**Robotic sewing cell for car trim**

**Who needs it and why**
- Interior suppliers sew decorative seams on door and dashboard trim by hand; results vary.
- They want a workcell built round a six-axis arm that sews one trim part while an operator loads the next.
- We build 30 cells a year. The whole cell, arm included, is our own design, so that spares come from one source.

**The work**
- Two trim parts, each about 1.2 m long, 0.3 m wide and up to 3 kg, curved in three dimensions. The seam follows one long edge, open from below.
- Covering and backing up to 2.5 mm thick; stitches 3 to 7 mm long; at least 700 a minute.
- Stitches within 0.5 mm of the line, though parts vary by 2 mm.
- 100 m of seam between thread changes.
- Next part in place within 4 s.

**The arm**
- 50 kg at the tool face, tool included, centre of mass up to 150 mm out.
- Tool face to ISO 9409-1-100-6-M8.
- Wrist reach at least 1.75 m, for longer trim later.

**Place and handling**
- Floor area 3.2 × 1.6 m with anchors and fixed cables; moving parts may overhang inside the fence.
- At most 2 t, lifted by forks of 150 × 50 mm set 700 mm apart.
- Loading height 0.7 to 1.0 m; an operator may lean on it with 300 N.
- For a new trim model, the part supports lift off as one unit and are then moved by hand.

**Supply and environment**
- Separate control cabinet: 380 V three-phase, 18.7 kW of drives, 24 V, air at 6 bar.
- Indoors, two shifts, lint and dust.

**Maker**
- A machine builder with machining, sheet-metal, welding and paint shops, and the usual outside foundries, forges, moulders, extruders, gear cutters, heat treaters, printing bureaus and drive suppliers.

The designer's answer:

## Moving the head, not the trim

| Choice | Alternative | Why it loses |
|---|---|---|
| Arm carries the sewing head | Arm carries trim to a fixed machine | To sew from end to end, the free end of a 1.2 m part sweeps up to 1.2 m round the needle, and the arm waits during loading |
| Two stations on a turntable | Two trays side by side on a shuttle | The trays come out on opposite sides, so the operator changes sides for each part; a turntable always loads at the far end |
| Double chain stitch | Lockstitch | A 24 × 10 mm bobbin holds about 4,000 mm³ / 0.25 mm² = 16 m |
| Needle swings with the work | Arm stops for each stitch | 700 stitches a minute means nearly 12 stops a second |

The arm stands at one end of a welded base and the table at the other. Each trim part lies on a contoured nest, its seam overhanging by 50 to 80 mm. A C-shaped head reaches round that edge, with a slim post below the needle.

## A needle that keeps pace

The needle is in the work for 200° of each turn. In a 7 mm stitch the work moves 7 × 200/360 = 3.9 mm meanwhile, which would bend a 1.4 mm blade. So the needle bar sits in a frame that a small servo rocks through a 3 mm eccentric. The fork is 71 mm long and the pivot 88 mm above the stitch plate. At 60° of servo swing the needle moves 3 × sin 60° × 88/71 = 3.2 mm each way. An 8 mm stitch needs 3.0 mm.

A crank of 16 mm radius gives a 32 mm stroke. A 1:1 toothed belt and mitre gears drive the looper in the post, and a slit clamp pulley sets its timing to any angle. A guard on the looper's carrier holds the needle just clear of the point. A laser scanner looks at the seam ahead, because parts vary more than the stitches may.

## Torque from shoulder to flange

The links are 800 mm, then 935 mm forward and 225 mm up. Reach from the waist axis is 230 + 800 + 962 = 1,992 mm. With the flange stretched out, the 50 kg load hangs 2.11 m from the shoulder and 1.31 m from the elbow. Link masses are estimates: lower arm 125 kg, elbow and forearm 110 kg, wrist 25 kg.

| Axis | Weight asks, N m | Rated, N m | Limited by |
|---|---|---|---|
| Shoulder | 1,040 load + 2,000 arm = 3,040 | 3,700 | reducer |
| Elbow | 640 + 450 = 1,090 | 1,600 | reducer |
| Roll | 490 N × 0.35 m + 12 = 184 | 206 | reducer |
| Pitch | 184 | 245 | reducer |
| Flange | 490 N × offset | 220, so 0.44 m offset | motor and gear losses |

The waist carries no weight torque. Its 1,960 N m accelerates the arm. Three 4.4 kW servos drive waist, shoulder and elbow; 1.2 kW servos drive the wrist and table. All bring brakes and absolute encoders.

The reducers' own bearings carry the main joints. At the shoulder's 9,300 N m peak, 24 M10 screws on a 330 mm circle take 2.3 kN each. The tightest of the reducers' rings is the pitch output: 612 N m on twelve M6 at 39 mm radius is 1.3 kN each. Class 8.8 screws hold about 1.4 kN by friction. That margin is thin, so slip at peak torque is to be tested. A slip could tilt the head by 0.6 mm/39 mm = 0.9° before the screws bear in their holes, and put the needle off its line, so before release this ring needs class 12.9 screws, good for 1.4 × 1,080/640 = 2.4 kN each, on hardened washers that spare the aluminium cheek, in counterbores wide and deep enough to keep the heads under its cover.

## Three motors above the elbow

Pitch and flange motors at the wrist would add 13.4 kg × 9.81 × 0.935 = 123 N m at the elbow and thicken the part that must pass close to the trim. All three wrist motors therefore sit above the elbow. Each drives a 30:60 spur pair in oil, then one of three concentric shafts. Floating hexagons let the forearm grow with heat.

The innermost shaft is 12 mm thick over about 720 mm between bearings. It would whirl near 2,800 rpm and turns at 333 × 41/6 = 2,280 rpm. The margin is modest, but it avoids a bearing in the middle of the tube. Vibration at full speed is to be tested before release.

## A base that keeps arm and table in line

Laser-cut plates 10 mm thick form a box with cross ribs. Seats for arm and table are milled after welding, which would otherwise pull them out of plane. Two tubes through the box take the forks.

The table's right-angle indexer has a hollow centre for cable and air. At 60°/s, half a turn takes 3 s plus about 0.1 s of ramp. Eight suction cups per nest hold 8 × 24 = 192 N against 30 N of trim. Rollers in the steel table plate let it be pushed straight along once it is lifted off.

## What thirty a year pays for

Patterns pay at this volume; moulds and dies don't.

| Pieces | Material | Process and what it asks |
|---|---|---|
| Base plates, table plate | S235 | Laser-cut; base welded, then its seats milled |
| Foot, turret, lower arm, elbow housing | cast iron | Cored sand casting: draft, 4 mm stock on machined faces |
| Forearm, wrist, head frame | aluminium A356 | The same, lighter where the lever is long |
| Most gears | 16MnCr5 | Hobbed, case-hardened, bores or seats ground |
| Concentric shafts | C45 tube; hardened shafting | Cut to length, hexagons milled |
| Head's plain shafts, needle bar | hardened shafting | Cut, flats or holes added where needed |
| Looper, needle guard, stitch plate | tool steel O1 | Cut or milled, hardened, ground |
| Nests | aluminium 6061-T6 | Ball-milled from block |
| Table posts | aluminium 6063-T6 | Slotted extrusion, sawn |
| Needle-end cover | PA12 | Sintered |

Servos, reducers, indexer, mitre gears, bearings, cylinders and connectors are bought.

## Cables past six axes

The arm's motor cables rise through a 64 mm tube in the waist. Those of elbow and wrist run on inside the lower arm to a holder on the elbow housing. A second conduit carries power, signals and air to the head. Its loop behind the base gives the waist its slack. Brackets in the lower arm's cups hold both conduits off the casting. The price is that software must keep roll and flange within ±180° while the head's conduit is fitted.

## Building it and getting back in

Base first; then foot, waist reducer and turret as a unit, the shoulder and the lower arm. Elbow, forearm and wrist are built on the bench, and so is the head. The table follows, then conduits, grease, oil and zero settings.

Both belt pulleys overhang their bearings, so once the sewing motor is off, the belt comes off without drawing a shaft. Wrist motors slide out rearward with their pinions. The arm's encoder cell sits outside on the connector plate.

## Check against the brief

| Target | Verdict |
|---|---|
| 50 kg, 150 mm out | Met for static torque on estimated masses; overrun limit below |
| Reach 1.75 m | Met: 1.99 m |
| Tool face | Met: six M8 on a 100 mm circle, 63 mm pilot, 8 mm pin |
| 700 stitches/min | Drive gives 800; to be tested in trim |
| Stitches 3 to 7 mm | Met: 2 to 8 mm |
| Work 2.5 mm thick | Fits: 3.5 mm under the lowered presser; how far the needle lifts thinner work is to be tested |
| Within 0.5 mm | To be tested |
| 100 m between thread changes | About 480 m on a cone at 3.5 m per metre gives 137 m; to be tested |
| Next part in 4 s | Missed so far: the model's sequence takes 1.2 s to withdraw the head, and the table needs about 3.1 s at its rated speed, which makes 4.3 s. A quicker withdrawal, or a table that starts before the head is home, must be worked out and tested |
| 3.2 × 1.6 m | Met: 2.80 × 1.42 m |
| 2 t | Estimated 1.5 to 1.6 t; to be weighed |
| Forks | Met: 210 × 60 mm openings, 700 mm apart |
| Loading height | Met: 0.82 to 0.90 m |
| Leaning, 300 N | Post feet see about 5 MPa; indexer tilt to be tested |
| Loading during sewing | The second station allows it; the guard that keeps arm and turning table off the operator isn't in the model yet, and must be designed before release |
| Supports off as one unit | Met: four eye bolts lift it and four rollers run straight; two vacuum tubes, the hood, eight screws and the supply line come off first |
| Supply, 18.7 kW | Met: 3 × 4.4 + 4 × 1.2 + 0.6 + 0.1 |
| Lint, two shifts | Seals fitted; to be tested. The life of reducers, bushes and moving cables isn't shown and has to be worked out |

Weak spots, of which I accept only the last:
- The waist stop bends and is then replaced. It is estimated to take 700 J. With 50 kg at full reach, the arm's inertia is about 590 kg m², and the motor's rotor adds 5 × 0.045²/2 × 170² = 150. So 104°/s brings 740 × 1.815²/2 = 1,220 J. Waist speed must then be held to about 75°/s. A faulty drive won't keep to that, so before release the stop must be reworked to take the 1,220 J and the motor's push, and foot, turret and the waist reducer's bearing recalculated for its force. The model still has the 700 J stop, and still lacks the pitch output's class 12.9 screws with their washers and counterbores.
- The rear of the turret's platform is thick and hard to feed with iron. Feeders and chills must be settled with the foundry before the pattern is made, and the first casting is to be checked there.
- Pitch passes 100° upward only with the head turned crosswise.

design.py (build123d, millimetres) builds the pieces and their assembly, and ends with product, the parts list, where each made piece names the folder of its shop programs. Its other words: bodies: what moves as one, the first standing still; joins: how the copies of a body hold; joints: a tree, each at 0 in the pose drawn; stops: copies that meet at the end of a range; loops: pins that close a linkage; couples: gears, screws, belts and cables; cables: drawn only; order: each copy with the way it comes from, and how far; show: about six seconds of the product at work; bends: pressed aside as the other moves; yearly: how many are made in a year; spec: the ratings, loads, sizes and flows of such a product; drives: what moves each axis; tools: tool points with their payload. Part 1 of 8:

FILE: design.py
"""Robotic 3D sewing cell: a six-axis arm with a sewing head and a two-station table, on a welded base."""
import functools
import math
from types import SimpleNamespace as Sizes

from build123d import *


# ---- Skeleton: the origin is on the floor under the waist axis
PAD_Z = 240  # the milled seats that carry arm and table
TURRET_Z = 430  # lower rim of the turret
SHOULDER_X, SHOULDER_Z = 230, 820
ARM_L, ARM_LEAN = 800, 14.5  # the lower arm leans back
ARM_Y = -40  # inner face of the lower arm
FOREARM_UP, FOREARM_L = 225, 935  # elbow axis to wrist centre
FLANGE_L = 200  # wrist centre to tool flange
TABLE_X, TABLE_Z = 1870, 395

# ---- Threads and screws
G1_8 = 9.73  # pipe thread, ISO 228
PITCH = {3: 0.5, 4: 0.7, 5: 0.8, 6: 1, 8: 1.25, G1_8: 0.907, 10: 1.5, 12: 1.75, 16: 2, 20: 2.5}
TAP_DRILL = {3: 2.5, 4: 3.3, 5: 4.2, 6: 5, 8: 6.8, G1_8: 8.8, 10: 8.5, 12: 10.2, 16: 14, 20: 17.5}
CLEAR = {3: 3.4, 4: 4.5, 5: 5.5, 6: 6.6, 8: 9, 10: 11, 12: 13.5, 16: 17.5, 20: 22}
HEAD = {3: 5.5, 4: 7, 5: 8.5, 6: 10, 8: 13, 10: 16, 12: 18, 16: 24, 20: 30}
SPOT = {3: 6.5, 4: 8, 5: 10, 6: 11, 8: 15, 10: 18, 12: 20, 16: 26, 20: 34}
KEY = {3: 2.5, 4: 3, 5: 4, 6: 5, 8: 6, 10: 8, 12: 10, 16: 14, 20: 17}
LEAD_IN = 0.6
EDGE_BREAK = 0.3  # on the open edges of the base's and the table's plates, the flat covers and the nests
PRESS, TUBE_PRESS = 0.03, 0.05  # interference of a gear, bush or pin on its seat, and of the roll shaft
DOWEL_FIT = 0.02  # holes for m6 dowels are reamed so much under size to hold them, and over to slide on
STOCK = 4  # on the machined faces of castings
DRAFT = 1.5
MARK_D = 3.5  # a pair of witness marks across each axis of the arm lines up at its zero, within one turn of the encoder

# ---- Bought units. Servos: z = 0 is the flange's face, the shaft points to +z; stator, brake and cap are where each ends
BIG_SERVO = Sizes(side=180, flange=18, stator=140, brake=200, cap=270, cap_side=124, pilot=114.3, pilot_h=3, circle=200, m=12, shaft=35, shaft_l=79, key=(10, 3), plug=40)
MID_SERVO = Sizes(side=110, flange=12, stator=125, brake=175, cap=215, cap_side=96, pilot=95, pilot_h=5, circle=130, m=8, shaft=19, shaft_l=58, key=(6, 2.5), plug=28)
SMALL_SERVO = Sizes(side=60, flange=8, stator=90, brake=90, cap=116, cap_side=56, pilot=50, pilot_h=3, circle=70, m=5, shaft=14, shaft_l=30, key=(5, 2), plug=16)
FEED_SERVO = Sizes(side=40, flange=6, stator=66, brake=66, cap=91, cap_side=38, pilot=30, pilot_h=2.5, circle=46, m=4, shaft=8, shaft_l=25, key=None, flat=0.5, plug=12)
# Reducers: z = 0 is the flange's seat; the body goes back into its housing, the output face is at out_z
WAIST_GEAR = Sizes(od=350, t=25, circle=326, n=12, m=12, body=300, back=50, out_d=270, out_z=44, out_circle=220, out_n=8, out_m=16, in_d=120, in_l=55, bore=80)
SHOULDER_GEAR = Sizes(od=355, t=25, circle=330, n=24, m=10, body=300, back=60, out_d=270, out_z=44, out_circle=190, out_n=12, out_m=16, in_d=55, in_l=76, bore=35)
ELBOW_GEAR = Sizes(od=238, t=18, circle=218, n=16, m=10, body=196, back=45, out_d=170, out_z=37, out_circle=118, out_n=14, out_m=12, in_d=55, in_l=76, bore=35)
ROLL_GEAR = Sizes(od=178, t=14, circle=164, n=12, m=6, body=146, back=40, out_d=138, out_z=48, out_circle=123, out_n=12, out_m=6, in_d=64, in_l=48, bore=46)
WRIST_GEAR = Sizes(od=133, t=12, circle=121, n=12, m=5, body=106, back=20, out_d=98, out_z=24, out_circle=78, out_n=12, out_m=6, in_d=12, in_l=34, bore=0)
WRIST_INPUT_HEX = 13  # its input ends in a hexagon of this length, whose shoulder takes the mitre gear's thrust
OUTPUT_RECESS = 4  # each link is centred on its reducer's output
BEARINGS = {"6001": (12, 28, 8), "6903": (17, 30, 7), "6806": (30, 42, 7), "6010": (50, 80, 16)}
SEATS = {size: (outside - 0.02, wide) for size, (_, outside, wide) in BEARINGS.items()}  # N7 bores for their outer rings
SLIP_SEAT, LIGHT_SEAT = 0.01, -0.01  # in a steel gear: an H7 bore, in which the outer ring is bonded, and an M6 bore
LIP_SEALS = {"roll": (48, 72, 8), "pitch": (30, 40, 7), "flange": (17, 28, 7)}  # DIN 3760, one on each wheel's hub, 1 behind its bearing
RING_PRESS = 0.01  # a bearing's bore lies under its nominal size, to ISO 492
CIRCLIPS = {"6001": Sizes(groove=29.4, slot=1.3, t=1.2, wide=2.9), "6010": Sizes(groove=83.5, slot=2.65, t=2.5, wide=5.5)}  # DIN 472, behind the outer rings that take a mitre gear's thrust
PILOT_PLAY = 0.0006  # of a reducer's pilots, as a part of their diameter
SHAFT_D, FLAT = 12, 1  # all small shafts of wrist and head; depth of a flat under a set screw

# ---- Foot: origin on the pad
FOOT_PLATE, FOOT_PLATE_Z = (290, 310), (8, 30)  # half sizes; underside between the pads, top
FOOT_PAD = (150, 170)
FOOT_BOLTS = [(x, y) for x in (-220, 220) for y in (-272, 272)]
FOOT_DOWELS = [(-250, -225), (250, 225), (250, -225), (-250, 225)]
FOOT_R, FOOT_FLAT, FOOT_TOP, FOOT_WALL = 266, 252, 176, 14
FOOT_SEAT_Z, FOOT_ROOF = 180, 150
FOOT_BOX = Sizes(x=-405, half=176, top=148)  # junction box
FOOT_BOX_SCREWS = [(y, z) for y in (-163, 163) for z in (35, 120)]
STOP_AT, STOP_Z = 268, 170  # waist stop: its axis, and the top of its pillar
# It stands in a pocket, with a buffer on each side. In an overrun its neck yields at 12 kN and takes 700 J, with 25 kN at most on the turret's lug; the bent post is then replaced
STOP = Sizes(side=32, high=125, sunk=65, play=0.1, neck=(40, 85, 18), blend=7.5, sway=34, screw_z=20, dimple=3, buffer_z=106, buffer=(30, 12))
FOOT_EARTH_X, FOOT_EARTH_SPOT = -142, 44  # under the roof
GUIDE_D, GUIDE_BORE, GUIDE_Z = 70, 64, (FOOT_ROOF, 346)  # cable tube through the waist
GUIDE_BODY, GUIDE_TRACK_Z, GUIDE_CONE = 78, 322, (5, 15)  # its body stands on the foot and guides it through the reducer; a cone then leads the hardened, ground track into the lip seal

# ---- Turret: origin on its lower rim
SKIRT_R, SKIRT_H, PLATFORM_R, PLATFORM_H, TURRET_WALL = 236, 92, 246, 172, 12
WAIST_SEAT_Z = PAD_Z + FOOT_SEAT_Z + WAIST_GEAR.out_z - TURRET_Z
LUG_BACKING_X = -204  # behind the stop's lug the skirt is 32 thick
WAIST_MODULE, WAIST_TEETH, WAIST_FACE = 2.5, (82, 26), 24
WAIST_MOTOR_R, WAIST_MOTOR_ANGLE, WAIST_MOTOR_Z = WAIST_MODULE * sum(WAIST_TEETH) / 2, 110, 166
WAIST_WHEEL_CIRCLE, WAIST_PAD = 100, 101  # the wheel's screws; half the faced square under the motor
BOSS_R, BOSS_W, MOTOR_Y = 188, 58, 100  # shoulder boss; flange faces of the shoulder and elbow motors
BOSS_PADS = [(52, 26, 9, 96), (30, 50, 3, 48)]  # a rib and a pad on its rim: angle, width, height, length
TURRET_PORTS, SHOULDER_OUTLET = [(-100, -80), (40, -125)], (0, 104)  # grease in and out of the waist, and out of the shoulder
PINION_ROOM, PINION_WALL = (76, 84), 10  # its bore and depth, and the boss that keeps it closed toward the skirt
HARNESS_D, LEAD_D = 30, {"power": 12, "light power": 9, "encoder": 6}
TURRET_CLIP = Sizes(at=(-33, -195, PLATFORM_H - 5), spot=20, out=67, bore=42, wide=16)  # holds the harness where it leaves the platform
EARTH_D, EARTH_AT = 3.5, (22, -9)  # earth wires of 4 mm2, and where one passes the waist
GROMMET_Z, HARNESS_AT = (157, 170), (0, -14)  # a grommet over the cable tube grips the harness and five leads
LEADS_AT = {("waist", "power"): (-8, 14), ("waist", "encoder"): (-22, 4), ("shoulder", "power"): (8, 14), ("shoulder", "encoder"): (21, 3)}

# ---- Lower arm: x runs up the arm, y backward, z outward from the inner face
ARM_W, ARM_PARTING, ARM_EDGE, ARM_WALL = 140, 50, 18, 11
ARM_HUB_R, ARM_TOP_R, ARM_FRONT = 156, 109, -36
ARM_CUPS = [(0, 128, (178, 30), 30), (ARM_L, 76, (ARM_L - 150, 45), 28)]  # centre, radius, tip of the drop, floor
ARM_FLAT = Sizes(at=(225, 38), long=70, wide=24, deep=2, screws=44)  # a milled flat with two threads, above the lower cup
# A bracket in each cup carries both conduits clear of the casting; each is tied round a web of its sloping shelf
ARM_BRACKET = Sizes(turns=(17, 158), t=4, foot=(12, 40), half=25, screws=(22, 30), high=88, slope=30, shelf=44, wide=44, tie=26, slot=10)
CONDUIT_D, CONDUIT_LANE = 36, 23

# ---- Elbow housing: origin on the elbow axis
ELBOW_R, ELBOW_RIM, ELBOW_SEAT_Y = 108, (120, 18), -7  # hub; radius and end of the rim that takes the reducer
CASE_X, CASE_HALF, CASE_Z, CASE_WALL = (140, 240), 160, (72, 394), 12
FOREARM_X, FOREARM_SPIGOT, SPIGOT_PLAY = 258, (190, 6), 0.24
WRIST_MODULE, WRIST_TEETH, WRIST_FACE = 2, (30, 60), 14  # the three spur pairs run in an oil bath, at 14 m/s at most
WRIST_MOTOR_R = WRIST_MODULE * sum(WRIST_TEETH) / 2
WRIST_MOTOR_ANGLES = {"roll": 130, "pitch": 50, "flange": -35}  # round the forearm, from +y toward +z
GEAR_PLANES = {"flange": 18, "pitch": 35, "roll": 52}  # from the motors' faces
PINION_HUB = (36, 18)
CASE_PORT_Z, CASE_LEVEL, OIL_PLUG = 364, (190, 156, 240), 10  # their oil is filled and drained at the rear, and stands at the side plug when the forearm is level
HOLDER_PAD_CORE = Sizes(x=211, z=4, y=(6, 31))  # the lower conduit holder's pad is cored out from the neck, clear of its threads
ELBOW_OUTLET = (-104, 52, 0)  # grease out of the elbow
HOLDER_SCREWS = 80  # between the two screws of a conduit holder
CASE_LUG = Sizes(at=(190, 205), long=62, high=24, out=164, screws=36)  # two threads for lifting tackle
CASE_BEAD, WEB_RECESS = (150, 228, 263, 269), Sizes(at=(142, 94), d=42, floor=113)  # a bead across the case's near side; a round recess in the web under it

# ---- Forearm: z runs forward from its flange
FOREARM_LEN, FOREARM_FLANGE, FOREARM_CIRCLE, FOREARM_N = 442, (125, 17), 226, 16
FOREARM_R, FOREARM_WALL, FOREARM_COLLAR = (69, 65), 10, (71, 106)
ROLL_HEX, TUBE_HEX, SHAFT_HEX, HEX_PLAY = 34, 22, 10, 0.03  # wheels, coupling and mitre gears sit on hexagons; each long shaft is held at one end and slides at the other
MITRE_HEX_UNDER = 0.06  # a shaft's hexagon is so much under size in a bought mitre gear, whose set screw takes up the play
TUBE_MITRE_HEX, SHAFT_MITRE_HEX = TUBE_HEX - MITRE_HEX_UNDER, SHAFT_HEX - MITRE_HEX_UNDER
FOREARM_PAD, TIE_MOUNT = (335, 98), Sizes(along=280, pad=15)  # conduit pad: along, high; a rib behind it carries a tie's mount
ROLL_TUBE, PITCH_TUBE = (40, 5, 39.6), (25, 2.9, 24.6)  # diameter, wall, ground seats; the flange shaft inside them turns at 2280 rpm at most, and would whirl from 2800

# ---- Wrist: origin at its centre
NECK_R, BALL_R, BALL_Y = 52, 80, (-56, 64)
WRIST_BACK = FOREARM_X + FOREARM_LEN + ROLL_GEAR.out_z - FOREARM_L  # face of the roll reducer
WRIST_FLANGE_T = 12
BIG_MITRE = Sizes(module=2, teeth=35, face=11, back=41, screw=52)
SMALL_MITRE = Sizes(module=1.5, teeth=20, face=7, back=25, screw=20.5)
CHEEK_Y, FAR_CHEEK_Y = (-127, -60), (84, 104)
OVAL = Sizes(z=-26, long=112, wide=68, end=54)
COVER_T, COVER_SCREWS = 3, [(0, 76), (-58, -15), (58, -15), (-36, -110), (36, -110)]
TRAIN_MODULE, TRAIN_TEETH, TRAIN_Y = 1.5, (24, 48), (-118, -104)  # spur train in the near cheek
IDLER_Z = -TRAIN_MODULE * sum(TRAIN_TEETH) / 2
CROSS_Z = 2 * IDLER_Z
CROSS_BEARINGS, TRAIN_FLOOR, TRUNNION_Y, TRUNNION_END = (-SMALL_MITRE.back, -80), -98, -66, -84
NOSE_R, NOSE_SEAT_Z, NOSE_END = 75, -154, -168
NOSE_THREADS, NECK_MARKS = [(0, -146), (240, -146)], [(angle, back) for angle in (160, 180) for back in (108, 124)]  # spare threads and rivet holes: angle and place along the axis
CHEEK_SCREWS, CHEEK_DOWELS = [(-14, -98), (14, -98), (-14, -124), (14, -124)], [(-27, -111), (27, -111)]
TOOL = Sizes(od=125, circle=100, n=6, m=8, pilot=63, dowel=8, t=26)  # ISO 9409-1-100-6-M8

# ---- Sewing head: origin on the tool flange
FRAME_HALF, FRAME_TOP, FRAME_REAR, FRAME_FRONT, FRAME_WALL = 50, -48, -240, 290, 8
COLUMN_X, FRAME_BOTTOM, THROAT_Z, NOSE_Z = (-212, -110), -530, -165, -203
BED_END, BED_HALF = 219, 25  # the lower arm of the C
UPPER_Z, LOWER_Z = -108, -498  # the two shafts
NEEDLE_X, PLATE_Z = 263, -275  # needle line; top of the stitch plate
WEB_X, WALL_X = (-134, -122), (209, 223)  # walls that hold the shafts; both pulleys overhang, so that the belt comes off
BELT_X, BELT_W, BELT_PITCH, PULLEY_TEETH = -158, 15, 5, 20
CLAMP_HUB = Sizes(d=28, long=12, slit=1, screw=10, head=4)  # the lower pulley is clamped on its shaft where the looper is in time with the needle
JOCKEY = Sizes(z=-311, d=20, wide=18, axle=6, screws=38, t=4)  # keeps the belt taut
CRANK_R, CRANK_X, LINK_L, LINK_X, PIN_D = 16, (225, 237), 40, (237.5, 245.5), 8
SLIP_D, SLIP_LEAD = SHAFT_D - 0.04, 0.4  # the head's shafts slide into their bearings, with retaining compound; hubs and spacers locate them
SPACER_D, THIN_SPACER = 16, 2
BAR_D, BAR_Z, BAR_EYE, CHAMBER_Z = 10, (-222, -60), 16, (-175, -58)
BUSH_OD, BUSH_L, BUSH_Z = 16, 25, (NOSE_Z, -103)  # the bar's two bushes
LINK_BUSH_OD = 12
# Needle feed: a servo swings an eccentric, which rocks the bar's frame, so that the needle keeps pace with the work and stands upright when the looper takes its loop.
# The swing is programmed for each stitch, from 2 to 8 long
ROCK_AT, ROCK_D, ROCK_BUSH_L, END_FLOAT = (-18, -187), 10, 16, 0.05
CRADLE = Sizes(x=(NEEDLE_X - 13, NEEDLE_X + 13), y=(-28, 11), spine=(-22, -10))
NOSE_SLOT = Sizes(x=CRADLE.x[0] - 1, y=(-30, 13))
LEVER = Sizes(x=(197, 207), hub=9, prong=6, gap=BEARINGS["6903"][1] + 0.04, slit=1, ear=15, screw=9.5)
ECCENTRIC = Sizes(throw=3, x=189.5, hub=(21, 9), journal=8)
FEED_AT, FEED_BRACKET = (26, -131), Sizes(x=179, t=10, foot=(-160, -117), screws=(-150, -126))  # the servo's axis; its bracket stands on the near wall
FEED_SPOT = Sizes(d=11, deep=1.5)  # spot faces under the heads of that bracket's screws
FEED_SWING = 60  # of that servo, each way; the longest stitch takes 54
STITCH_PHASES = (80, 214, 280)  # from top dead centre: the needle enters the work, the looper takes its loop, the needle leaves
NEEDLE_D, NEEDLE_BLADE, NEEDLE_GRIP, NEEDLE_L, NEEDLE_EYE = 2, 1.4, 12, 52, 4.5
PRESSER_Y, PRESSER_Z, PRESSER_LIFT, PRESSER_ROD, PRESSER_H = 27, -261.5, 10, 6, 40  # lowered, it glides 0.5 over work of 3 and strips it off the needle
PRESSER_PIN, PRESSER_TUBE = Sizes(y=41, d=5, long=50, deep=10), (281, -112)  # a pin keeps the foot from turning; where its air comes in
# Double chain stitch, ISO 4915 type 401. A crank on the post shaft swings the looper's carrier, whose far end runs in a slot, so that the looper's point goes round the needle:
# it takes the needle's loop on the near side 34 degrees after bottom dead centre, and on its way back the needle enters the triangle of loop, blade and looper thread
LOOPER_X, POST_TOP, POST_HALF, POST_SHIM = 244, -313, 18, 0.5  # the shim meshes the mitre gears, and is picked from 0.3 to 0.8
LOOPER_CRANK = Sizes(r=9, lag=3, d=24, off=2, high=16, bore=10, screw=4.5, room=29)
CARRIER = Sizes(z=POST_TOP + 0.5, long=24, t=8.8, eye=6.5, half=5.5, lug=7, high=24.2, pin=4, bush=8)
CARRIER_BUSH, PIVOT_L = Sizes(flange=(10, 1), long=9.9), 10  # the carrier stands on its bush's flange, and the pivot's head holds that bush down with 0.1 of float
LOOPER = Sizes(point=(11.8, 28.3), blade=(27.3, 30.5), shank=(22, 28), t=1.2, face=1.4, eyes=[(14.3, 28.6), (24.5, 28.6)], eye=1, groove=0.4, land=0.2, bevel=15, screws=[(25, 12), (25, 17.8)])
# The needle guard rides on the carrier, under the looper's point and against its face. The needle runs between its tongue, which stands ahead of the point, and its nose,
# which brush it, so that the point passes it at 0.05 to 0.3 whatever the play in bar, frame and carrier
GUARD = Sizes(t=2, tip=(11.05, 0.85), ramp=11.85, proud=0.2, nose=(11.2, 4.5, 1.5), throat=18, screw=(25, 4.3))
CAP_ROOM = Sizes(r=16, front=282, high=14.5, channel=(240, 8), bay=(260, 268, 11.5), notch=(257.5, 272.5, 2.6), eyelet=(246, -294.5), seat=-297)
STITCH_PLATE_X, NEEDLE_SLOT, SLOT_Y = (249, 270), (4, 7.5), 0.75
# Trimming: the pull-off first draws 31 of slack from the needle's cone, more than the 21 that the next down stroke takes. The knife's barb then fetches both threads and shears them
# on the slot's front edge, and a spring under it keeps hold of the looper's thread until the next seam has started
TRIMMER_AT, TRIMMER_SCREWS, TRIMMER_STROKE, KNIFE_T = (267, -338), 36, 10, 1.2
THREAD_CLAMP, PULL_OFF = Sizes(t=0.3, preload=0.2, x=(264.6, 266.2, 272), lip=0.8, y=3), Sizes(x=11, y=-26, z=19, stroke=25, bore=6, rod=3, guide=22)
POST_SCREWS, STITCH_SCREWS, CAP_SCREWS = [(y, LOWER_Z + z) for y in (-20.5, 20.5) for z in (-18, 18)], [(254, -13), (266, 14)], [(278, -13), (278, 13)]
POST_DOWELS, POST_DOWEL_D = [(-20.5, LOWER_Z - 8), (20.5, LOWER_Z + 8)], 4
KNOB_X, KNOB_D, KNOB_L = 22, 62, 26
ADAPTER_NECK, ADAPTER_T, ADAPTER_CIRCLE, ADAPTER_DOWELS = 60, 10, 38, [(-21, 0), (21, 0)]
FACE_SCREWS = [(y, z) for y in (-36, 36) for z in (-192, -53)]
SIDE_COVER_Y, SIDE_COVER_T = 48, 2
SIDE_SCREWS = [(-234, -106), (-181, -53), (0, -62), (215, -53), (215, -196), (40, -159), (-116, -260), (-204, -260)]
SHELF = Sizes(x=-160, z=-499, long=104, wide=60, high=40, t=4, screws=88, cones=52, out=34)
VALVE_BOX_AT, TENSIONER_AT, SENSOR_AT, SCANNER_AT = (-165, -138), (232, -178), (38, LOWER_Z), (256, -150)
DISC_TENSIONERS = [(172, LOWER_Z - 8), (198, LOWER_Z + 8)]  # for the looper thread
NEAR_EYES = [(SHELF.x - SHELF.cones / 2, -300), (-80, -150), (SHELF.x + SHELF.cones / 2, -340)]  # thread guides
# On its way down the bar's eye draws 21 of thread from the eye beside it: 11 go with the needle, and the rest pulls the last stitch tight
NOSE_EYE, TAKE_UP_Y, POST_EYE, EYE_OUT = (255, -40), -15, (232, -455), 6
NEAR_CLIPS, BED_CLIPS, CLIP_OUT = [(60, -66), (-209, -235)], [(-60, -514), (120, -514)], 12  # hold the lines
SPARE_THREADS = [(-120, -278), (-120, -308), (0, -158), (180, -62), (239, -86), (259, -125), (282, -64)]  # in the near face, for other guides
INNER_CLIPS, FEED_LEADS = [(-50, -138), (56, -138)], (-108, 16, 14)  # keep the feed servo's cables off the shaft; their hole under the cable box
END_CLAMP = Sizes(x=-222, long=32, d=48, z=26, screws=62, t=8)  # grips the conduit's ribs, and the lines inside it; the conduit's loop stands further back to enter it straight
CABLE_BOX = Sizes(x=-120, long=80, wide=64, high=30, screws=56)

# ---- Table: origin at the middle of the plate's top
TABLE_SIDE, TABLE_PLATE_T, TABLE_T, TABLE_CORNER = 1100, 15, 12, 50  # the steel plate; the aluminium feet and carriers on it
LOCATOR = Sizes(d=8, long=22, shank=12, stem=6)  # a round pin and a shouldered diamond pin place the indexer, the plate and each nest
INDEXER = Sizes(od=340, t=20, circle=308, n=8, m=12, body=270, out_d=220, out_circle=180, out_n=8, out_m=10, bore=70, axis_z=68, reach=190)
POSTS = [(x, y) for x in (-383, 383) for y in (-335, 335)]
POST_SIDE, POST_L, POST_CORES, POST_FOOT, POST_FOOT_SCREWS = 80, 390, 40, 124, 102
NEST_Z, NEST_OPENING = 2 * TABLE_T + POST_L, 13
NESTS = {
    "left": Sizes(x=-383, crown=(-340, 1300), screws=[(-490, -480), (-440, -180), (-370, 120), (-375, 480)], pins=[(-490, -440), (-375, 452)], openings=[],
                  cups=[(-475, -195, 60), (-390, -180, 66), (-385, -15, 35), (-370, 55, 34), (-365, 175, 35), (-365, 245, 37), (-385, 420, 43), (-378, 525, 42)],
                  plan=[(-572, -575, 12), (-435, -570, 12), (-418, -385, 40), (-345, -290, 60), (-342, -110, 200), (-300, 40, 200), (-300, 250, 200), (-326, 400, 200), (-305, 605, 12),
                        (-420, 570, 40), (-450, 480, 60), (-432, 330, 200), (-432, 135, 300), (-468, -100, 200), (-535, -200, 150), (-566, -320, 200)],
                  heights=[30, 30, 31, 36, 62, 80, 78, 56, 50, 49, 50, 52, 55, 58, 60, 56, 50]),
    "right": Sizes(x=383, crown=(300, 900), screws=[(370, -450), (350, -140), (275, 140), (350, 540)], pins=[(370, -410), (350, 500)], openings=[(334, -481)],
                   cups=[(320, -240, 32), (310, -170, 39), (330, -75, 45), (285, 10, 48), (275, 80, 48), (275, 205, 46), (298, 270, 44), (340, 585, 78)],
                   plan=[(288, -525, 20), (452, -503, 20), (464, -440, 20), (424, -390, 30), (480, -125, 20), (326, 40, 120), (316, 280, 80), (482, 390, 24), (452, 610, 60), (498, 692, 12),
                         (266, 600, 40), (226, 500, 50), (268, 325, 120), (232, 210, 150), (224, 45, 300), (250, -155, 300), (255, -390, 200)],
                   heights=[28, 28, 32, 40, 48, 56, 61, 63, 63, 62, 60, 58, 60, 76, 93, 90, 72]),
}
CUP = Sizes(d=30, high=17, pocket=36, thread=9)  # suction cups, sunk to their lips, hold the part with 8 x 24 N
# The part's seam overhangs its nest by 50 to 80, so that the post passes under it clear of the clips
LOW_CLIPS, NEST_CLIPS = [(-584, -470), (-580, -350)], [(-560, -225), (-446, 150), (-446, 290), (-464, 480)]
CLIP, LOW_CLIP = Sizes(high=34, seat=24), Sizes(high=10, seat=4)
HOOD = Sizes(x=460, y=760, high=132, t=1.5, slots=29, slot_pitch=15, slot=(8, 100), screws=240, screw_z=8, tube=(110, 20), tube_d=12)
RAIL = (15, 300)
ROLLER = Sizes(d=88, wide=24, axle=16, span=76, screws=56, flat=6)  # the plate runs on them when it is off the cell
ROLLERS = [(x, y) for x in (-364, 364) for y in (-476, 476)]
EYE_BOLTS = [(x, y) for x in (-190, 190) for y in (-414, 414)]
MANIFOLD = Sizes(x=262, side=34, long=740, screws=660, ports=(-300, -260, -220, -180, 180, 220, 260, 300))
VALVE_ISLAND_Y, VALVE_ISLAND_SCREWS = 230, 150
POST_TIES = {"left": (215, 320), "right": (285,)}  # heights of the ties that hold the tubes to the posts

# ---- Base
BASE_X, BASE_HALF, BASE_Z, BASE_T = (-410, 2190), 625, (20, 222), 10
PAD_HALF, PAD_T, PAD_CORNER, ARM_PAD_X, TABLE_PAD_X = 585, 20, 20, (-380, 505), (1465, 2160)
SEAT_Z = PAD_Z - BASE_Z[1]  # the seats are milled into the pads once the base is welded
RIB_X = (-270, 0, 270, 1560, 2060)
RIB_OPENING = Sizes(y=390, z=122, wide=150, high=74)
FORK_X, FORK_Z, FORK_TUBE = (505, 1205), 130, (220, 70, 5)
DECK_X, DECK_HALF, DECK_T = (520, 1450), 606, 3
DECK_SCREWS = [(x, y) for x in (620, 985, 1350) for y in (-584, 584)]
DECK_OPENING, BEARER_X, BEARER_H = (560, 1410, -555, 555), (730, 900, 1070, 1240), 60  # bearers carry a person on the deck
SOLE, SOLE_X = (150, 100), (-335, 310, 1415, 2115)
SIDE_THREADS = [(x, z) for x in (-282, 1572) for z in (80, 155)] + [(354, 205)]  # for guards
EDGE_SCREWS, TABLE_PAD_THREADS = [(-300 + 195 * k, y) for k in range(5) for y in (-605, 605)], [(x, y) for x in (1620, 1670) for y in (-480, -445)]  # for guards beside the arm, and for a sensor
LUG_X, LUG_Z, LUG, GUSSET_H = (-20, 1712), 10, (130, 85, 15), 125
BRACKET = Sizes(x=-410, y=-432, long=280, high=84, foot=29, t=3, screws=200, spare=(-54, 14), spare_z=54, spare_d=9, socket=(-112, 44), socket_screws=32)
BOARD = Sizes(wide=90, high=40, t=1.6, screws=(80, 30), at=(102, 84), stand=8, plugs=[(-32 + 10.5 * k, 8) for k in range(6)], inlet=(18, -12))  # shares a cell among the arm's encoders
ARM_CELL_AT, CELL_LEAD_D = (102, 124), 6  # that cell lies outside on the connector plate, and is changed while the cabinet is on
CONNECTOR = Sizes(long=140, wide=43, opening=(112, 35), screws=(130, 32), back=14)  # size 24B
FOOT_SOCKETS, CONDUIT_AT, AIR_INLET, FOOT_EARTH, CONNECTOR_T = [(-80, 50), (-80, 104)], (22, 54), (84, 38), (22, 114), 3
BASE_EARTH, CELL_CASE = (-392, -250), Sizes(at=(TABLE_X + 50, 520), screws=70)  # the case's cell keeps the table encoder's count
REAR_HOLDER = Sizes(y=-100, z=165, slope=45)  # keeps the outer conduit off the base's edge as it slides


# ---- Features
X, Y, Z = Vector(1, 0, 0), Vector(0, 1, 0), Vector(0, 0, 1)
HERE = Location()


def at(origin, z=Z, x=None):
    """A place with its z along z, and its x along x."""
    return Plane(origin, x_dir=x or (Y if abs(Vector(z).X) > 0.9 else X), z_dir=z).location


SIDE = at((0, 0, 0), -Y)  # sketches in x and z; their z points to the near side
FRONT = at((0, 0, 0), X)  # sketches in y and z


def polar(r, angle):
    return r * math.cos(math.radians(angle)), r * math.sin(math.radians(angle))


def ring(d, n, start=None):
    """n points on a circle, half a step off the x axis unless start says otherwise."""
    return [polar(d / 2, (180 / n if start is None else start) + 360 * k / n) for k in range(n)]


def grid(x, y, centre=(0, 0)):
    return [(centre[0] + i * x / 2, centre[1] + j * y / 2) for i, j in ((-1, -1), (1, -1), (1, 1), (-1, 1))]


def pair(centre, dx=0, dy=0):
    return [(centre[0] - dx / 2, centre[1] - dy / 2), (centre[0] + dx / 2, centre[1] + dy / 2)]


def shape(*corners):
    """A sketch through corners (x, y) or (x, y, radius)."""
    runs = []
    for k, corner in enumerate(corners):
        here = Vector(corner[:2])
        a, b = ((Vector(corners[(k + step) % len(corners)][:2]) - here).normalized() for step in (-1, 1))
        half, r = math.radians(a.get_angle(b)) / 2, corner[2] if len(corner) > 2 else 0
        runs.append([here + a * (r / math.tan(half)), here + (a + b).normalized() * (r / math.sin(half) - r), here + b * (r / math.tan(half))] if r else [here])
    edges = []
    for run, after in zip(runs, runs[1:] + runs[:1]):
        edges += [Edge.make_three_point_arc(*run)] if run[1:] else []
        if (after[0] - run[-1]).length > 1e-6:
            edges.append(Edge.make_line(run[-1], after[0]))
    return upward(edges)


def upward(edges):
    face = Face(Wire(edges))
    return face if face.normal_at().Z > 0 else -face


def box(x0, x1, y0, y1, r=0):
    return shape((x0, y0, r), (x1, y0, r), (x1, y1, r), (x0, y1, r))


def disc(d, x=0, y=0):
    return Face(Wire.make_circle(d / 2, Plane((x, y, 0))))


def hexagon(across):
    return shape(*ring(across / math.cos(math.pi / 6), 6))


def belted(*circles):
    """The sketch that a belt encloses when it runs anticlockwise round circles (x, y, r); a negative r presses it in."""
    ends = []
    for (x0, y0, r0), (x1, y1, r1) in zip(circles, circles[1:] + circles[:1]):
        turn = math.degrees(math.atan2(y1 - y0, x1 - x0) - math.acos((r0 - r1) / math.hypot(x1 - x0, y1 - y0)))
        ends.append((turn, Vector(x0, y0) + Vector(polar(r0, turn)), Vector(x1, y1) + Vector(polar(r1, turn))))
    edges = []
    for (x, y, r), (before, _, start), (after, end, onward) in zip(circles, ends[-1:] + ends, ends):
        sweep = (after - before) % 360 if r > 0 else -((before - after) % 360)
        edges += [Edge.make_three_point_arc(start, Vector(x, y) + Vector(polar(r, before + sweep / 2)), end), Edge.make_line(end, onward)]
    return upward(edges)


def slab(sketch, z0, z1):
    return Solid.extrude(sketch.moved(Pos(0, 0, z0)), (0, 0, z1 - z0))


def rod(d, z0, z1, x=0, y=0):
    return slab(disc(d, x, y), min(z0, z1), max(z0, z1))


def spun(*profile):
    """Corners (radius, z) or (radius, z, blend), revolved about z."""
    return Solid.revolve(shape(*profile).moved(SIDE), 360, Axis.Z)


def drafted(sketch, parting, *ends, edge=0, draft=DRAFT):
    """A sketch on the parting, drawn out to one end or to both, with draft and a rounded edge."""
    halves = []
    for end in ends:
        half = Solid.extrude_taper(sketch, (0, 0, abs(end - parting)), draft)
        if edge:
            half = half.fillet(edge, max(half.faces(), key=lambda face: abs(face.center().Z)).edges())
        halves.append((half if (half.center().Z > 0) == (end > parting) else half.mirror(Plane.XY)).moved(Pos(0, 0, parting)))
    return halves[0].fuse(*halves[1:]) if halves[1:] else halves[0]


def roof(reach, high=30, draft=1):
    """Takes draft off a flat face at z = 0 that the parting crosses along x."""
    fall = reach * math.tan(math.radians(draft))
    return slab(shape((-reach, -fall), (0, 0), (reach, -fall), (reach, high), (-reach, high)), -reach, reach).moved(FRONT)


def seat(d, depth, above=0):
    """A bore with a lead-in."""
    return spun((0, -depth), (d / 2, -depth), (d / 2, -LEAD_IN), (d / 2 + LEAD_IN, 0), *([(d / 2 + LEAD_IN, above)] if above else []), (0, above))


def holes(points, d, depth, above=0):
    return [rod(d, -depth, above, x, y) for x, y in points]


def pin_seats(points, depth, above=0):
    """Holes that hold a round pin on the first point, and a diamond pin's stem on the second."""
    return [hole for point, d in zip(points, (LOCATOR.d, LOCATOR.stem)) for hole in holes([point], d - DOWEL_FIT, depth, above)]


def drilled(points, d, depth):
    """Blind holes that end in the drill's point."""
    return [spun((0, 0), (0, -depth - 0.3 * d), (d / 2, -depth), (d / 2, 0)).moved(Pos(*p)) for p in points]


def tapped(points, m, depth):
    """Blind threads, drilled three pitches deeper."""
    r, end = TAP_DRILL[m] / 2, -depth - 3 * PITCH[m]
    hole = spun((0, 0), (0, end - 0.6 * r), (r, end), (r, -depth), (m / 2, -depth), (m / 2, 0))
    return [hole.moved(Pos(*p)) for p in points]


def spotted(points, m, depth, above):
    """Screw holes under a flat seat for the head, which lies at z = 0."""
    hole = spun((0, -depth), (CLEAR[m] / 2, -depth), (CLEAR[m] / 2, 0), (SPOT[m] / 2, 0), (SPOT[m] / 2, above), (0, above))
    return [hole.moved(Pos(*p)) for p in points]


def sunk(points, m, depth):
    """Holes for ISO 10642 heads."""
    r = 1.12 * m + 0.05
    hole = spun((0, -depth), (CLEAR[m] / 2, -depth), (CLEAR[m] / 2, CLEAR[m] / 2 - r), (r, 0), (0, 0))
    return [hole.moved(Pos(*p)) for p in points]


def greased(points, depth):
    """Ports for M6 grease nipples, on a spot face at z = 0."""
    hole = spun((0, -depth), (TAP_DRILL[6] / 2, -depth), (TAP_DRILL[6] / 2, -8), (3, -8), (3, 0), (7, 0), (7, 6), (0, 6))
    return [hole.moved(Pos(*p)) for p in points]


def earth_point(spot=0):
    """An M6 thread for an earth wire; on a raw face, under a spot face."""
    return tapped([(0, 0)], 6, 11) + ([rod(spot, 0, 4)] if spot else [])


def filler(depth):
    """A port for a headless M8 plug, in a raw face near z = 0."""
    return spun((0, -depth), (TAP_DRILL[8] / 2, -depth), (TAP_DRILL[8] / 2, -12), (4, -12), (4, 4), (0, 4))


def witness(place):
    return drilled([(0, 0)], MARK_D, 6)[0].moved(place * Pos(0, 0, 3))


def outward(r, angle, z):
    """A place on a cylinder about z, facing out."""
    return at((*polar(r, angle), z), (*polar(1, angle), 0), Z)


def clip_groove(bearing, z):
    return rod(CIRCLIPS[bearing].groove, z, z + CIRCLIPS[bearing].slot)


def seal_seat(axis, behind):
    """The bore for a wheel's lip seal, behind a bearing's seat of that depth."""
    _, outside, wide = LIP_SEALS[axis]
    return rod(outside, -behind - 1 - wide, 0)


def cut(place, *tools):
    add([tool.moved(place) for tool in tools], mode=Mode.SUBTRACT)


def join(place, *solids):
    add([solid.moved(place) for solid in solids])


def reducer_seat(gear, thread, skim=STOCK + 4):
    """Face, pilot bore and threads that take a reducer's flange."""
    return [rod(gear.od + 4, 0, skim), seat(gear.body, gear.back + 2), *tapped(ring(gear.circle, gear.n), gear.m, thread)]


def output_seat(gear, above=0):
    """The recess that centres a link on a reducer's output; z = 0 is the link's face."""
    return seat(gear.out_d, OUTPUT_RECESS, above)


def servo_seat(servo, depth, thread, skim=STOCK + 4):
    half = servo.side / 2 + 2
    return [slab(box(-half, half, -half, half, 16), 0, skim), seat(servo.pilot, depth), *tapped(ring(servo.circle, 4), servo.m, thread)]


def keyed(unit, z0, z1, press=0):
    """The bore for a bought unit's shaft and its DIN 6885 key."""
    wide, high = unit.key
    return [rod(unit.shaft - press, z0, z1), slab(box(0, unit.shaft / 2 + high + 0.3, -wide / 2, wide / 2), z0, z1)]


def flats(across, z0, z1):
    """What a mill takes off a shaft to leave a hexagon."""
    return rod(2 * across, z0, z1) - slab(hexagon(across), z0, z1)


def flank(module, teeth, r, backlash):
    """Half the angle of an involute tooth at the radius r."""
    involute = lambda a: math.tan(a) - a
    pitch, slant = module * teeth / 2, math.radians(20)
    return math.degrees((math.pi * module / 2 - backlash) / (2 * pitch) + involute(slant) - involute(math.acos(min(pitch * math.cos(slant) / r, 1))))


def backlash(module):
    return 0.04 * module


def spur(module, teeth):
    """A spur gear's outline, with a tooth on the x axis."""
    pitch = module * teeth / 2
    root, tip = pitch - 1.25 * module, pitch + module
    form = max(pitch - 0.9 * module, pitch * math.cos(math.radians(20)))
    side = [(r, flank(module, teeth, r, backlash(module))) for r in (form, pitch, tip)]
    foot = (root, side[0][1] + math.degrees(0.2 * module / root))  # the hob's rounded tip leaves a fillet
    edges = []
    for k in range(teeth):
        rise, fall = ([polar(r, 360 * k / teeth + way * a) for r, a in [foot] + side] for way in (-1, 1))
        edges += [Edge.make_line(*rise[:2]), Edge.make_three_point_arc(*rise[1:]), Edge.make_line(rise[3], fall[3]), Edge.make_three_point_arc(*fall[:0:-1]),
                  Edge.make_line(fall[1], fall[0]), Edge.make_line(fall[0], polar(root, 360 * (k + 1) / teeth - foot[1]))]
    return upward(edges)


def meshed(teeth, toward, other_teeth, other_turn=0):
    """The turn of a gear that lies in the direction toward from its mate."""
    return toward + 180 - 180 / teeth + (toward - other_turn) * other_teeth / teeth


# ---- The arm's castings. Each has its outer body and its cored room; the piece is the one less the other, machined
FOOT_REAR = at((FOOT_BOX.x, 0, 0), -X, -Y)
FOOT_EARTH_SEAT = at((FOOT_EARTH_X, 0, FOOT_ROOF + 2), -Z, -X)
STOP_SEAT, STOP_POCKET = at((STOP_AT, 0, STOP_Z - STOP.sunk)), (-22, 40, -(STOP.side + STOP.play) / 2, (STOP.side + STOP.play) / 2, 9.5)
STOP_SWAY, STOP_SCREW = (*STOP_POCKET[:2], -STOP.sway, STOP.sway, STOP_POCKET[4]), at((0, STOP.side / 2, STOP.screw_z), Y)  # room for the neck to bend; the set screw that keeps the post
WAIST_MARK = 45


@functools.cache
def foot_body():
    (x, y), (low, high) = FOOT_PLATE, FOOT_PLATE_Z
    side = [(x, y, 35), (x - FOOT_PAD[0], y, 20), (x - FOOT_PAD[0] - 25, y - 28, 20)]
    half = side + [(-a, b, r) for a, b, r in side[::-1]]
    with BuildPart() as foot:
        add(drafted(shape(*half, *[(a, -b, r) for a, b, r in half[::-1]]), low, high, edge=4, draft=3))
        for i, j in grid(2, 2):  # four pads stand on the base
            add(drafted(box(i * (x - FOOT_PAD[0] + 10), i * (x - 2), j * (y - FOOT_PAD[1]), j * (y - 2), 34), low, -STOCK, draft=3))
        with BuildSketch() as drum:
            Circle(FOOT_R)
            with Locations((FOOT_FLAT, 0)):
                Rectangle(50, 400, align=(Align.MIN, Align.CENTER), mode=Mode.SUBTRACT)
            fillet(drum.vertices().filter_by(lambda v: v.X > 0), 60)
        add(drafted(drum.sketch.face(), low, FOOT_TOP, edge=12, draft=2))
        add(drafted(disc(320), FOOT_TOP - 5, FOOT_SEAT_Z + OUTPUT_RECESS, draft=10))
        add(drafted(box(FOOT_BOX.x - STOCK - 2, -150, -FOOT_BOX.half, FOOT_BOX.half, 14), low, FOOT_BOX.top, edge=6))
        add(drafted(box(200, x - 2, -52, 52, 20), low + 2, STOP_Z + STOCK, edge=3))  # pillar of the waist stop
        for j in (-1, 1):  # ribs from the drum to the pads
            add(drafted(box(150, x - 8, j * 140, j * 164, 10), low + 2, 72, edge=6, draft=3))
            add(drafted(box(-168, -140, j * 180, j * (y - 22), 10), low + 2, 66, edge=6, draft=3))
        for k in (*range(-165, -55, 15), *range(60, 170, 15)):  # notches in the shoulder
            cut(Rot(0, 0, k), drafted(box(FOOT_R - 44, FOOT_R + 30, -15, 15, 14), FOOT_TOP - 14, FOOT_TOP + 5, draft=-8))
    return foot.part


def foot_room():
    inner = FOOT_FLAT - FOOT_WALL - 4
    with BuildPart() as room:
        add(spun((0, -30), (inner - 40, -30), (inner - 38, FOOT_PLATE_Z[0]), (inner - 38, FOOT_PLATE_Z[1], 5), (inner, FOOT_PLATE_Z[1], 8), (inner, FOOT_ROOF, 20), (0, FOOT_ROOF)))
        join(FRONT, slab(box(24 - FOOT_BOX.half, FOOT_BOX.half - 24, FOOT_PLATE_Z[0] + FOOT_WALL, FOOT_BOX.top - FOOT_WALL, 10), FOOT_BOX.x - 20, -120))
    return room.part


def make_foot():
    with BuildPart() as foot:
        add(foot_body())
        add(foot_room(), mode=Mode.SUBTRACT)
        cut(HERE, slab(box(-400, 400, -400, 400), -10, 0))
        cut(at((0, 0, FOOT_SEAT_Z + OUTPUT_RECESS)), output_seat(WAIST_GEAR))
        cut(at((0, 0, FOOT_SEAT_Z)), seat(GUIDE_D + 0.1, 40))
        cut(at((0, 0, FOOT_ROOF + 2), -Z), *spotted(ring(WAIST_GEAR.out_circle, WAIST_GEAR.out_n), WAIST_GEAR.out_m, 40, 4))
        cut(at((0, 0, FOOT_PLATE_Z[1] - 2)), *spotted(FOOT_BOLTS, 20, 40, 4))
        cut(at((0, 0, FOOT_PLATE_Z[1])), *holes(FOOT_DOWELS, 8 + DOWEL_FIT, 40))
        cut(at((STOP_AT, 0, STOP_Z)), slab(box(-23, 40, -80, 80), 0, 10))
        cut(STOP_SEAT, slab(box(*STOP_POCKET), 0, STOP.sunk + 10), slab(box(*STOP_SWAY), STOP.neck[0], STOP.sunk + 10))
        cut(STOP_SEAT * STOP_SCREW, rod(10, -1, 40))
        cut(FOOT_EARTH_SEAT, rod(FOOT_EARTH_SPOT, 0, 4), *tapped([(0, 0)], 8, 12))
        cut(HERE, witness(at((*polar(SKIRT_R + 7, WAIST_MARK), FOOT_TOP))))
        cut(FOOT_REAR, slab(box(-250, 250, -20, 200), 0, 20), *tapped(FOOT_BOX_SCREWS, 6, 14))
    return foot.part


BOSS_Z = SHOULDER_Z - TURRET_Z
WAIST_SEAT = at((0, 0, WAIST_SEAT_Z), -Z)
WAIST_MOTOR_SEAT = Rot(0, 0, WAIST_MOTOR_ANGLE) * Pos(WAIST_MOTOR_R, 0, WAIST_MOTOR_Z)
TURRET_PORT_SEAT = at((0, 0, PLATFORM_H - 3))
TURRET_CLIP_SEAT = at(TURRET_CLIP.at)
SHOULDER_SEAT = at((SHOULDER_X, 0, BOSS_Z), -Y)
SHOULDER_MOTOR_SEAT = at((SHOULDER_X, MOTOR_Y, BOSS_Z), Y)
TURRET_EARTH = at((SHOULDER_X, MOTOR_Y, BOSS_Z + 108), Y, -X)


@functools.cache
def turret_body():
    with BuildPart() as turret:
        add(spun((0, 0), (SKIRT_R, 0), (SKIRT_R, SKIRT_H, 10), (PLATFORM_R, SKIRT_H + 12, 12), (PLATFORM_R, PLATFORM_H + 1, 26), (0, PLATFORM_H + 1)))
        cut(at((0, 0, PLATFORM_H)), roof(300))
        join(SHOULDER_SEAT, spun((0, STOCK), (BOSS_R - 0.2, STOCK), (BOSS_R, 0), (BOSS_R - 2, -BOSS_W - 14, 16), (136, -MOTOR_Y + 12, 10), (132, -MOTOR_Y - STOCK, 4), (0, -MOTOR_Y - STOCK)))
        join(SIDE, drafted(shape((90, 118, 10), (322, 132, 14), (330, 196, 30), (402, 262, 14), (350, BOSS_Z, 10), (90, BOSS_Z, 10)), 0, 3, -66, edge=2))  # upright
        for angle, wide, high, long in BOSS_PADS:
            join(SHOULDER_SEAT * Rot(0, 0, angle), drafted(box(120, BOSS_R + high, -wide / 2, wide / 2, 5), 0, -long, edge=2))
        join(SIDE, drafted(shape((110, 116, 10), (300, 128, 12), (303, 195, 14), (110, 199, 24)), 0, 72, -135, edge=10))  # its root
        join(SIDE, drafted(shape((-218, 150, 5), (-150, 150, 5), (125, 470, 5), (92, 512, 5)), 0, 14, -6, edge=4))  # strut over the cable window
        join(SIDE, drafted(shape((-282, 2, 8), (-228, 4, 3), (-228, 80, 3), (-282, 50, 14)), 0, 16, -16, edge=5))  # lug for the waist stop
    return turret.part


def turret_room():
    inner, hub, top = SKIRT_R - TURRET_WALL, WAIST_GEAR.od / 2 + 4, PLATFORM_H - 24
    pilot, step = WAIST_GEAR.body / 2 - STOCK, WAIST_SEAT_Z + WAIST_GEAR.back
    with BuildPart() as room:
        add(spun((0, -5), (inner, -5), (inner, top, 12), (hub - 10, top, 12), (hub - 10, step, 10), (hub, step - 14, 10), (hub, WAIST_SEAT_Z - STOCK), (pilot, WAIST_SEAT_Z - STOCK), (pilot, top - 10, 12), (0, top - 10)))
        join(SIDE, slab(shape((178, 136, 6), (288, 143, 8), (290, 182, 8), (124, 185, 8), (124, 158, 8), (178, 158, 6)), -121, 58))  # the upright and its root are hollow
        join(SIDE, slab(shape((104, 172, 8), (306, 150, 8), (316, 203, 20), (364, 247, 5), (353, 257, 5), (290, 217, 60), (230, 207, 60), (165, 220, 60), (118, 248, 6), (104, 248, 6)), -52, -13))
        cut(HERE, slab(box(-SKIRT_R, LUG_BACKING_X, -SKIRT_R, SKIRT_R), -10, SKIRT_H))
        cut(WAIST_MOTOR_SEAT, *[rod(24, -36, -20, x, y) for x, y in ring(BIG_SERVO.circle, 4) if x < 0])  # bosses keep two motor screws out of the grease
        boss = rod(PINION_ROOM[0] + 2 * PINION_WALL, -PINION_ROOM[1] - PINION_WALL, 0).moved(WAIST_MOTOR_SEAT)
        cut(HERE, boss - rod(2 * hub - 40, 0, PLATFORM_H))
    return room.part


def shoulder_room():
    pilot, small = SHOULDER_GEAR.body / 2 - STOCK, BIG_SERVO.pilot / 2 - STOCK
    return spun((0, 35), (pilot - 2, 35), (pilot, 0), (pilot - 2, 2 - SHOULDER_GEAR.back), (110, 2 - SHOULDER_GEAR.back, 5), (small + 20, 20 - MOTOR_Y, 5), (small, 20 - MOTOR_Y), (small - 2, -MOTOR_Y - 35), (0, -MOTOR_Y - 35)).moved(SHOULDER_SEAT)

def make_turret():
    with BuildPart() as turret:
        add(turret_body())
        cut(HERE, turret_room(), shoulder_room())
        cut(WAIST_SEAT, *reducer_seat(WAIST_GEAR, 28, STOCK))
        cut(WAIST_SEAT, rod(WAIST_GEAR.od + 12, 0, STOCK))
        cut(at((0, 0, PLATFORM_H - 34), -Z), seat(90, 12), rod(GUIDE_D + 6, -40, 0))  # lip seal round the cable tube
        cut(WAIST_MOTOR_SEAT, slab(box(-WAIST_PAD, 2 * WAIST_PAD, -WAIST_PAD, WAIST_PAD, 40), 0, 10), *servo_seat(BIG_SERVO, 5, 22), rod(PINION_ROOM[0], -PINION_ROOM[1], 0))
        cut(SHOULDER_SEAT, *reducer_seat(SHOULDER_GEAR, 24), rod(2 * BOSS_R + 4, 0, 16))
        cut(SHOULDER_MOTOR_SEAT, rod(290, 0, 10), *servo_seat(BIG_SERVO, 24, 22), *greased([SHOULDER_OUTLET], 40))
        cut(TURRET_PORT_SEAT, *greased(TURRET_PORTS, 36))
        cut(TURRET_EARTH, *earth_point())
        cut(TURRET_CLIP_SEAT, rod(TURRET_CLIP.spot, 0, 6), *tapped([(0, 0)], 6, 11))
        cut(HERE, witness(outward(SKIRT_R, WAIST_MARK, 12)), witness(SHOULDER_SEAT * outward(BOSS_R, 0, -12)))
    return turret.part


def arm_outline(inset=0):
    """Two hubs, and a beam whose back runs straight into the upper one."""
    hub, top = ARM_HUB_R - inset, ARM_TOP_R - inset
    return belted((0, 0, hub), (294, ARM_FRONT - 256, -256 - inset), (ARM_L - 222, ARM_FRONT - 256, -256 - inset), (ARM_L, 0, top), (212, ARM_TOP_R + 330, -330 - inset))


def arm_cup(k):
    centre, r, tip, floor = ARM_CUPS[k]
    drop = belted((centre, 0, r), (tip[0] + (-38 if k == 0 else 38), tip[1], 38))
    return drafted(drop, ARM_W + 30, floor, edge=6)


@functools.cache
def arm_body():
    with BuildPart() as arm:
        add(drafted(arm_outline(), ARM_PARTING, ARM_W, edge=ARM_EDGE))
        add(drafted(arm_outline(), ARM_PARTING, 0, edge=8))
    return arm.part


def arm_room():
    front, back = ARM_FRONT + ARM_WALL + 2, ARM_TOP_R - ARM_WALL - 2
    with BuildPart() as room:
        join(FRONT, slab(box(front, back, ARM_WALL, ARM_W - ARM_WALL, 16), 150, ARM_L - 95))
        join(FRONT, slab(box(front + 6, back - 18, ARM_CUPS[0][3] + 4, ARM_W - ARM_WALL - 4, 16), 60, ARM_L - 30))
        add([arm_cup(0), arm_cup(1)])
    return room.part


ARM_BRACKET_SEATS = [Pos(centre, 0, floor) * Rot(0, 0, angle) for (centre, _, _, floor), angle in zip(ARM_CUPS, ARM_BRACKET.turns)]
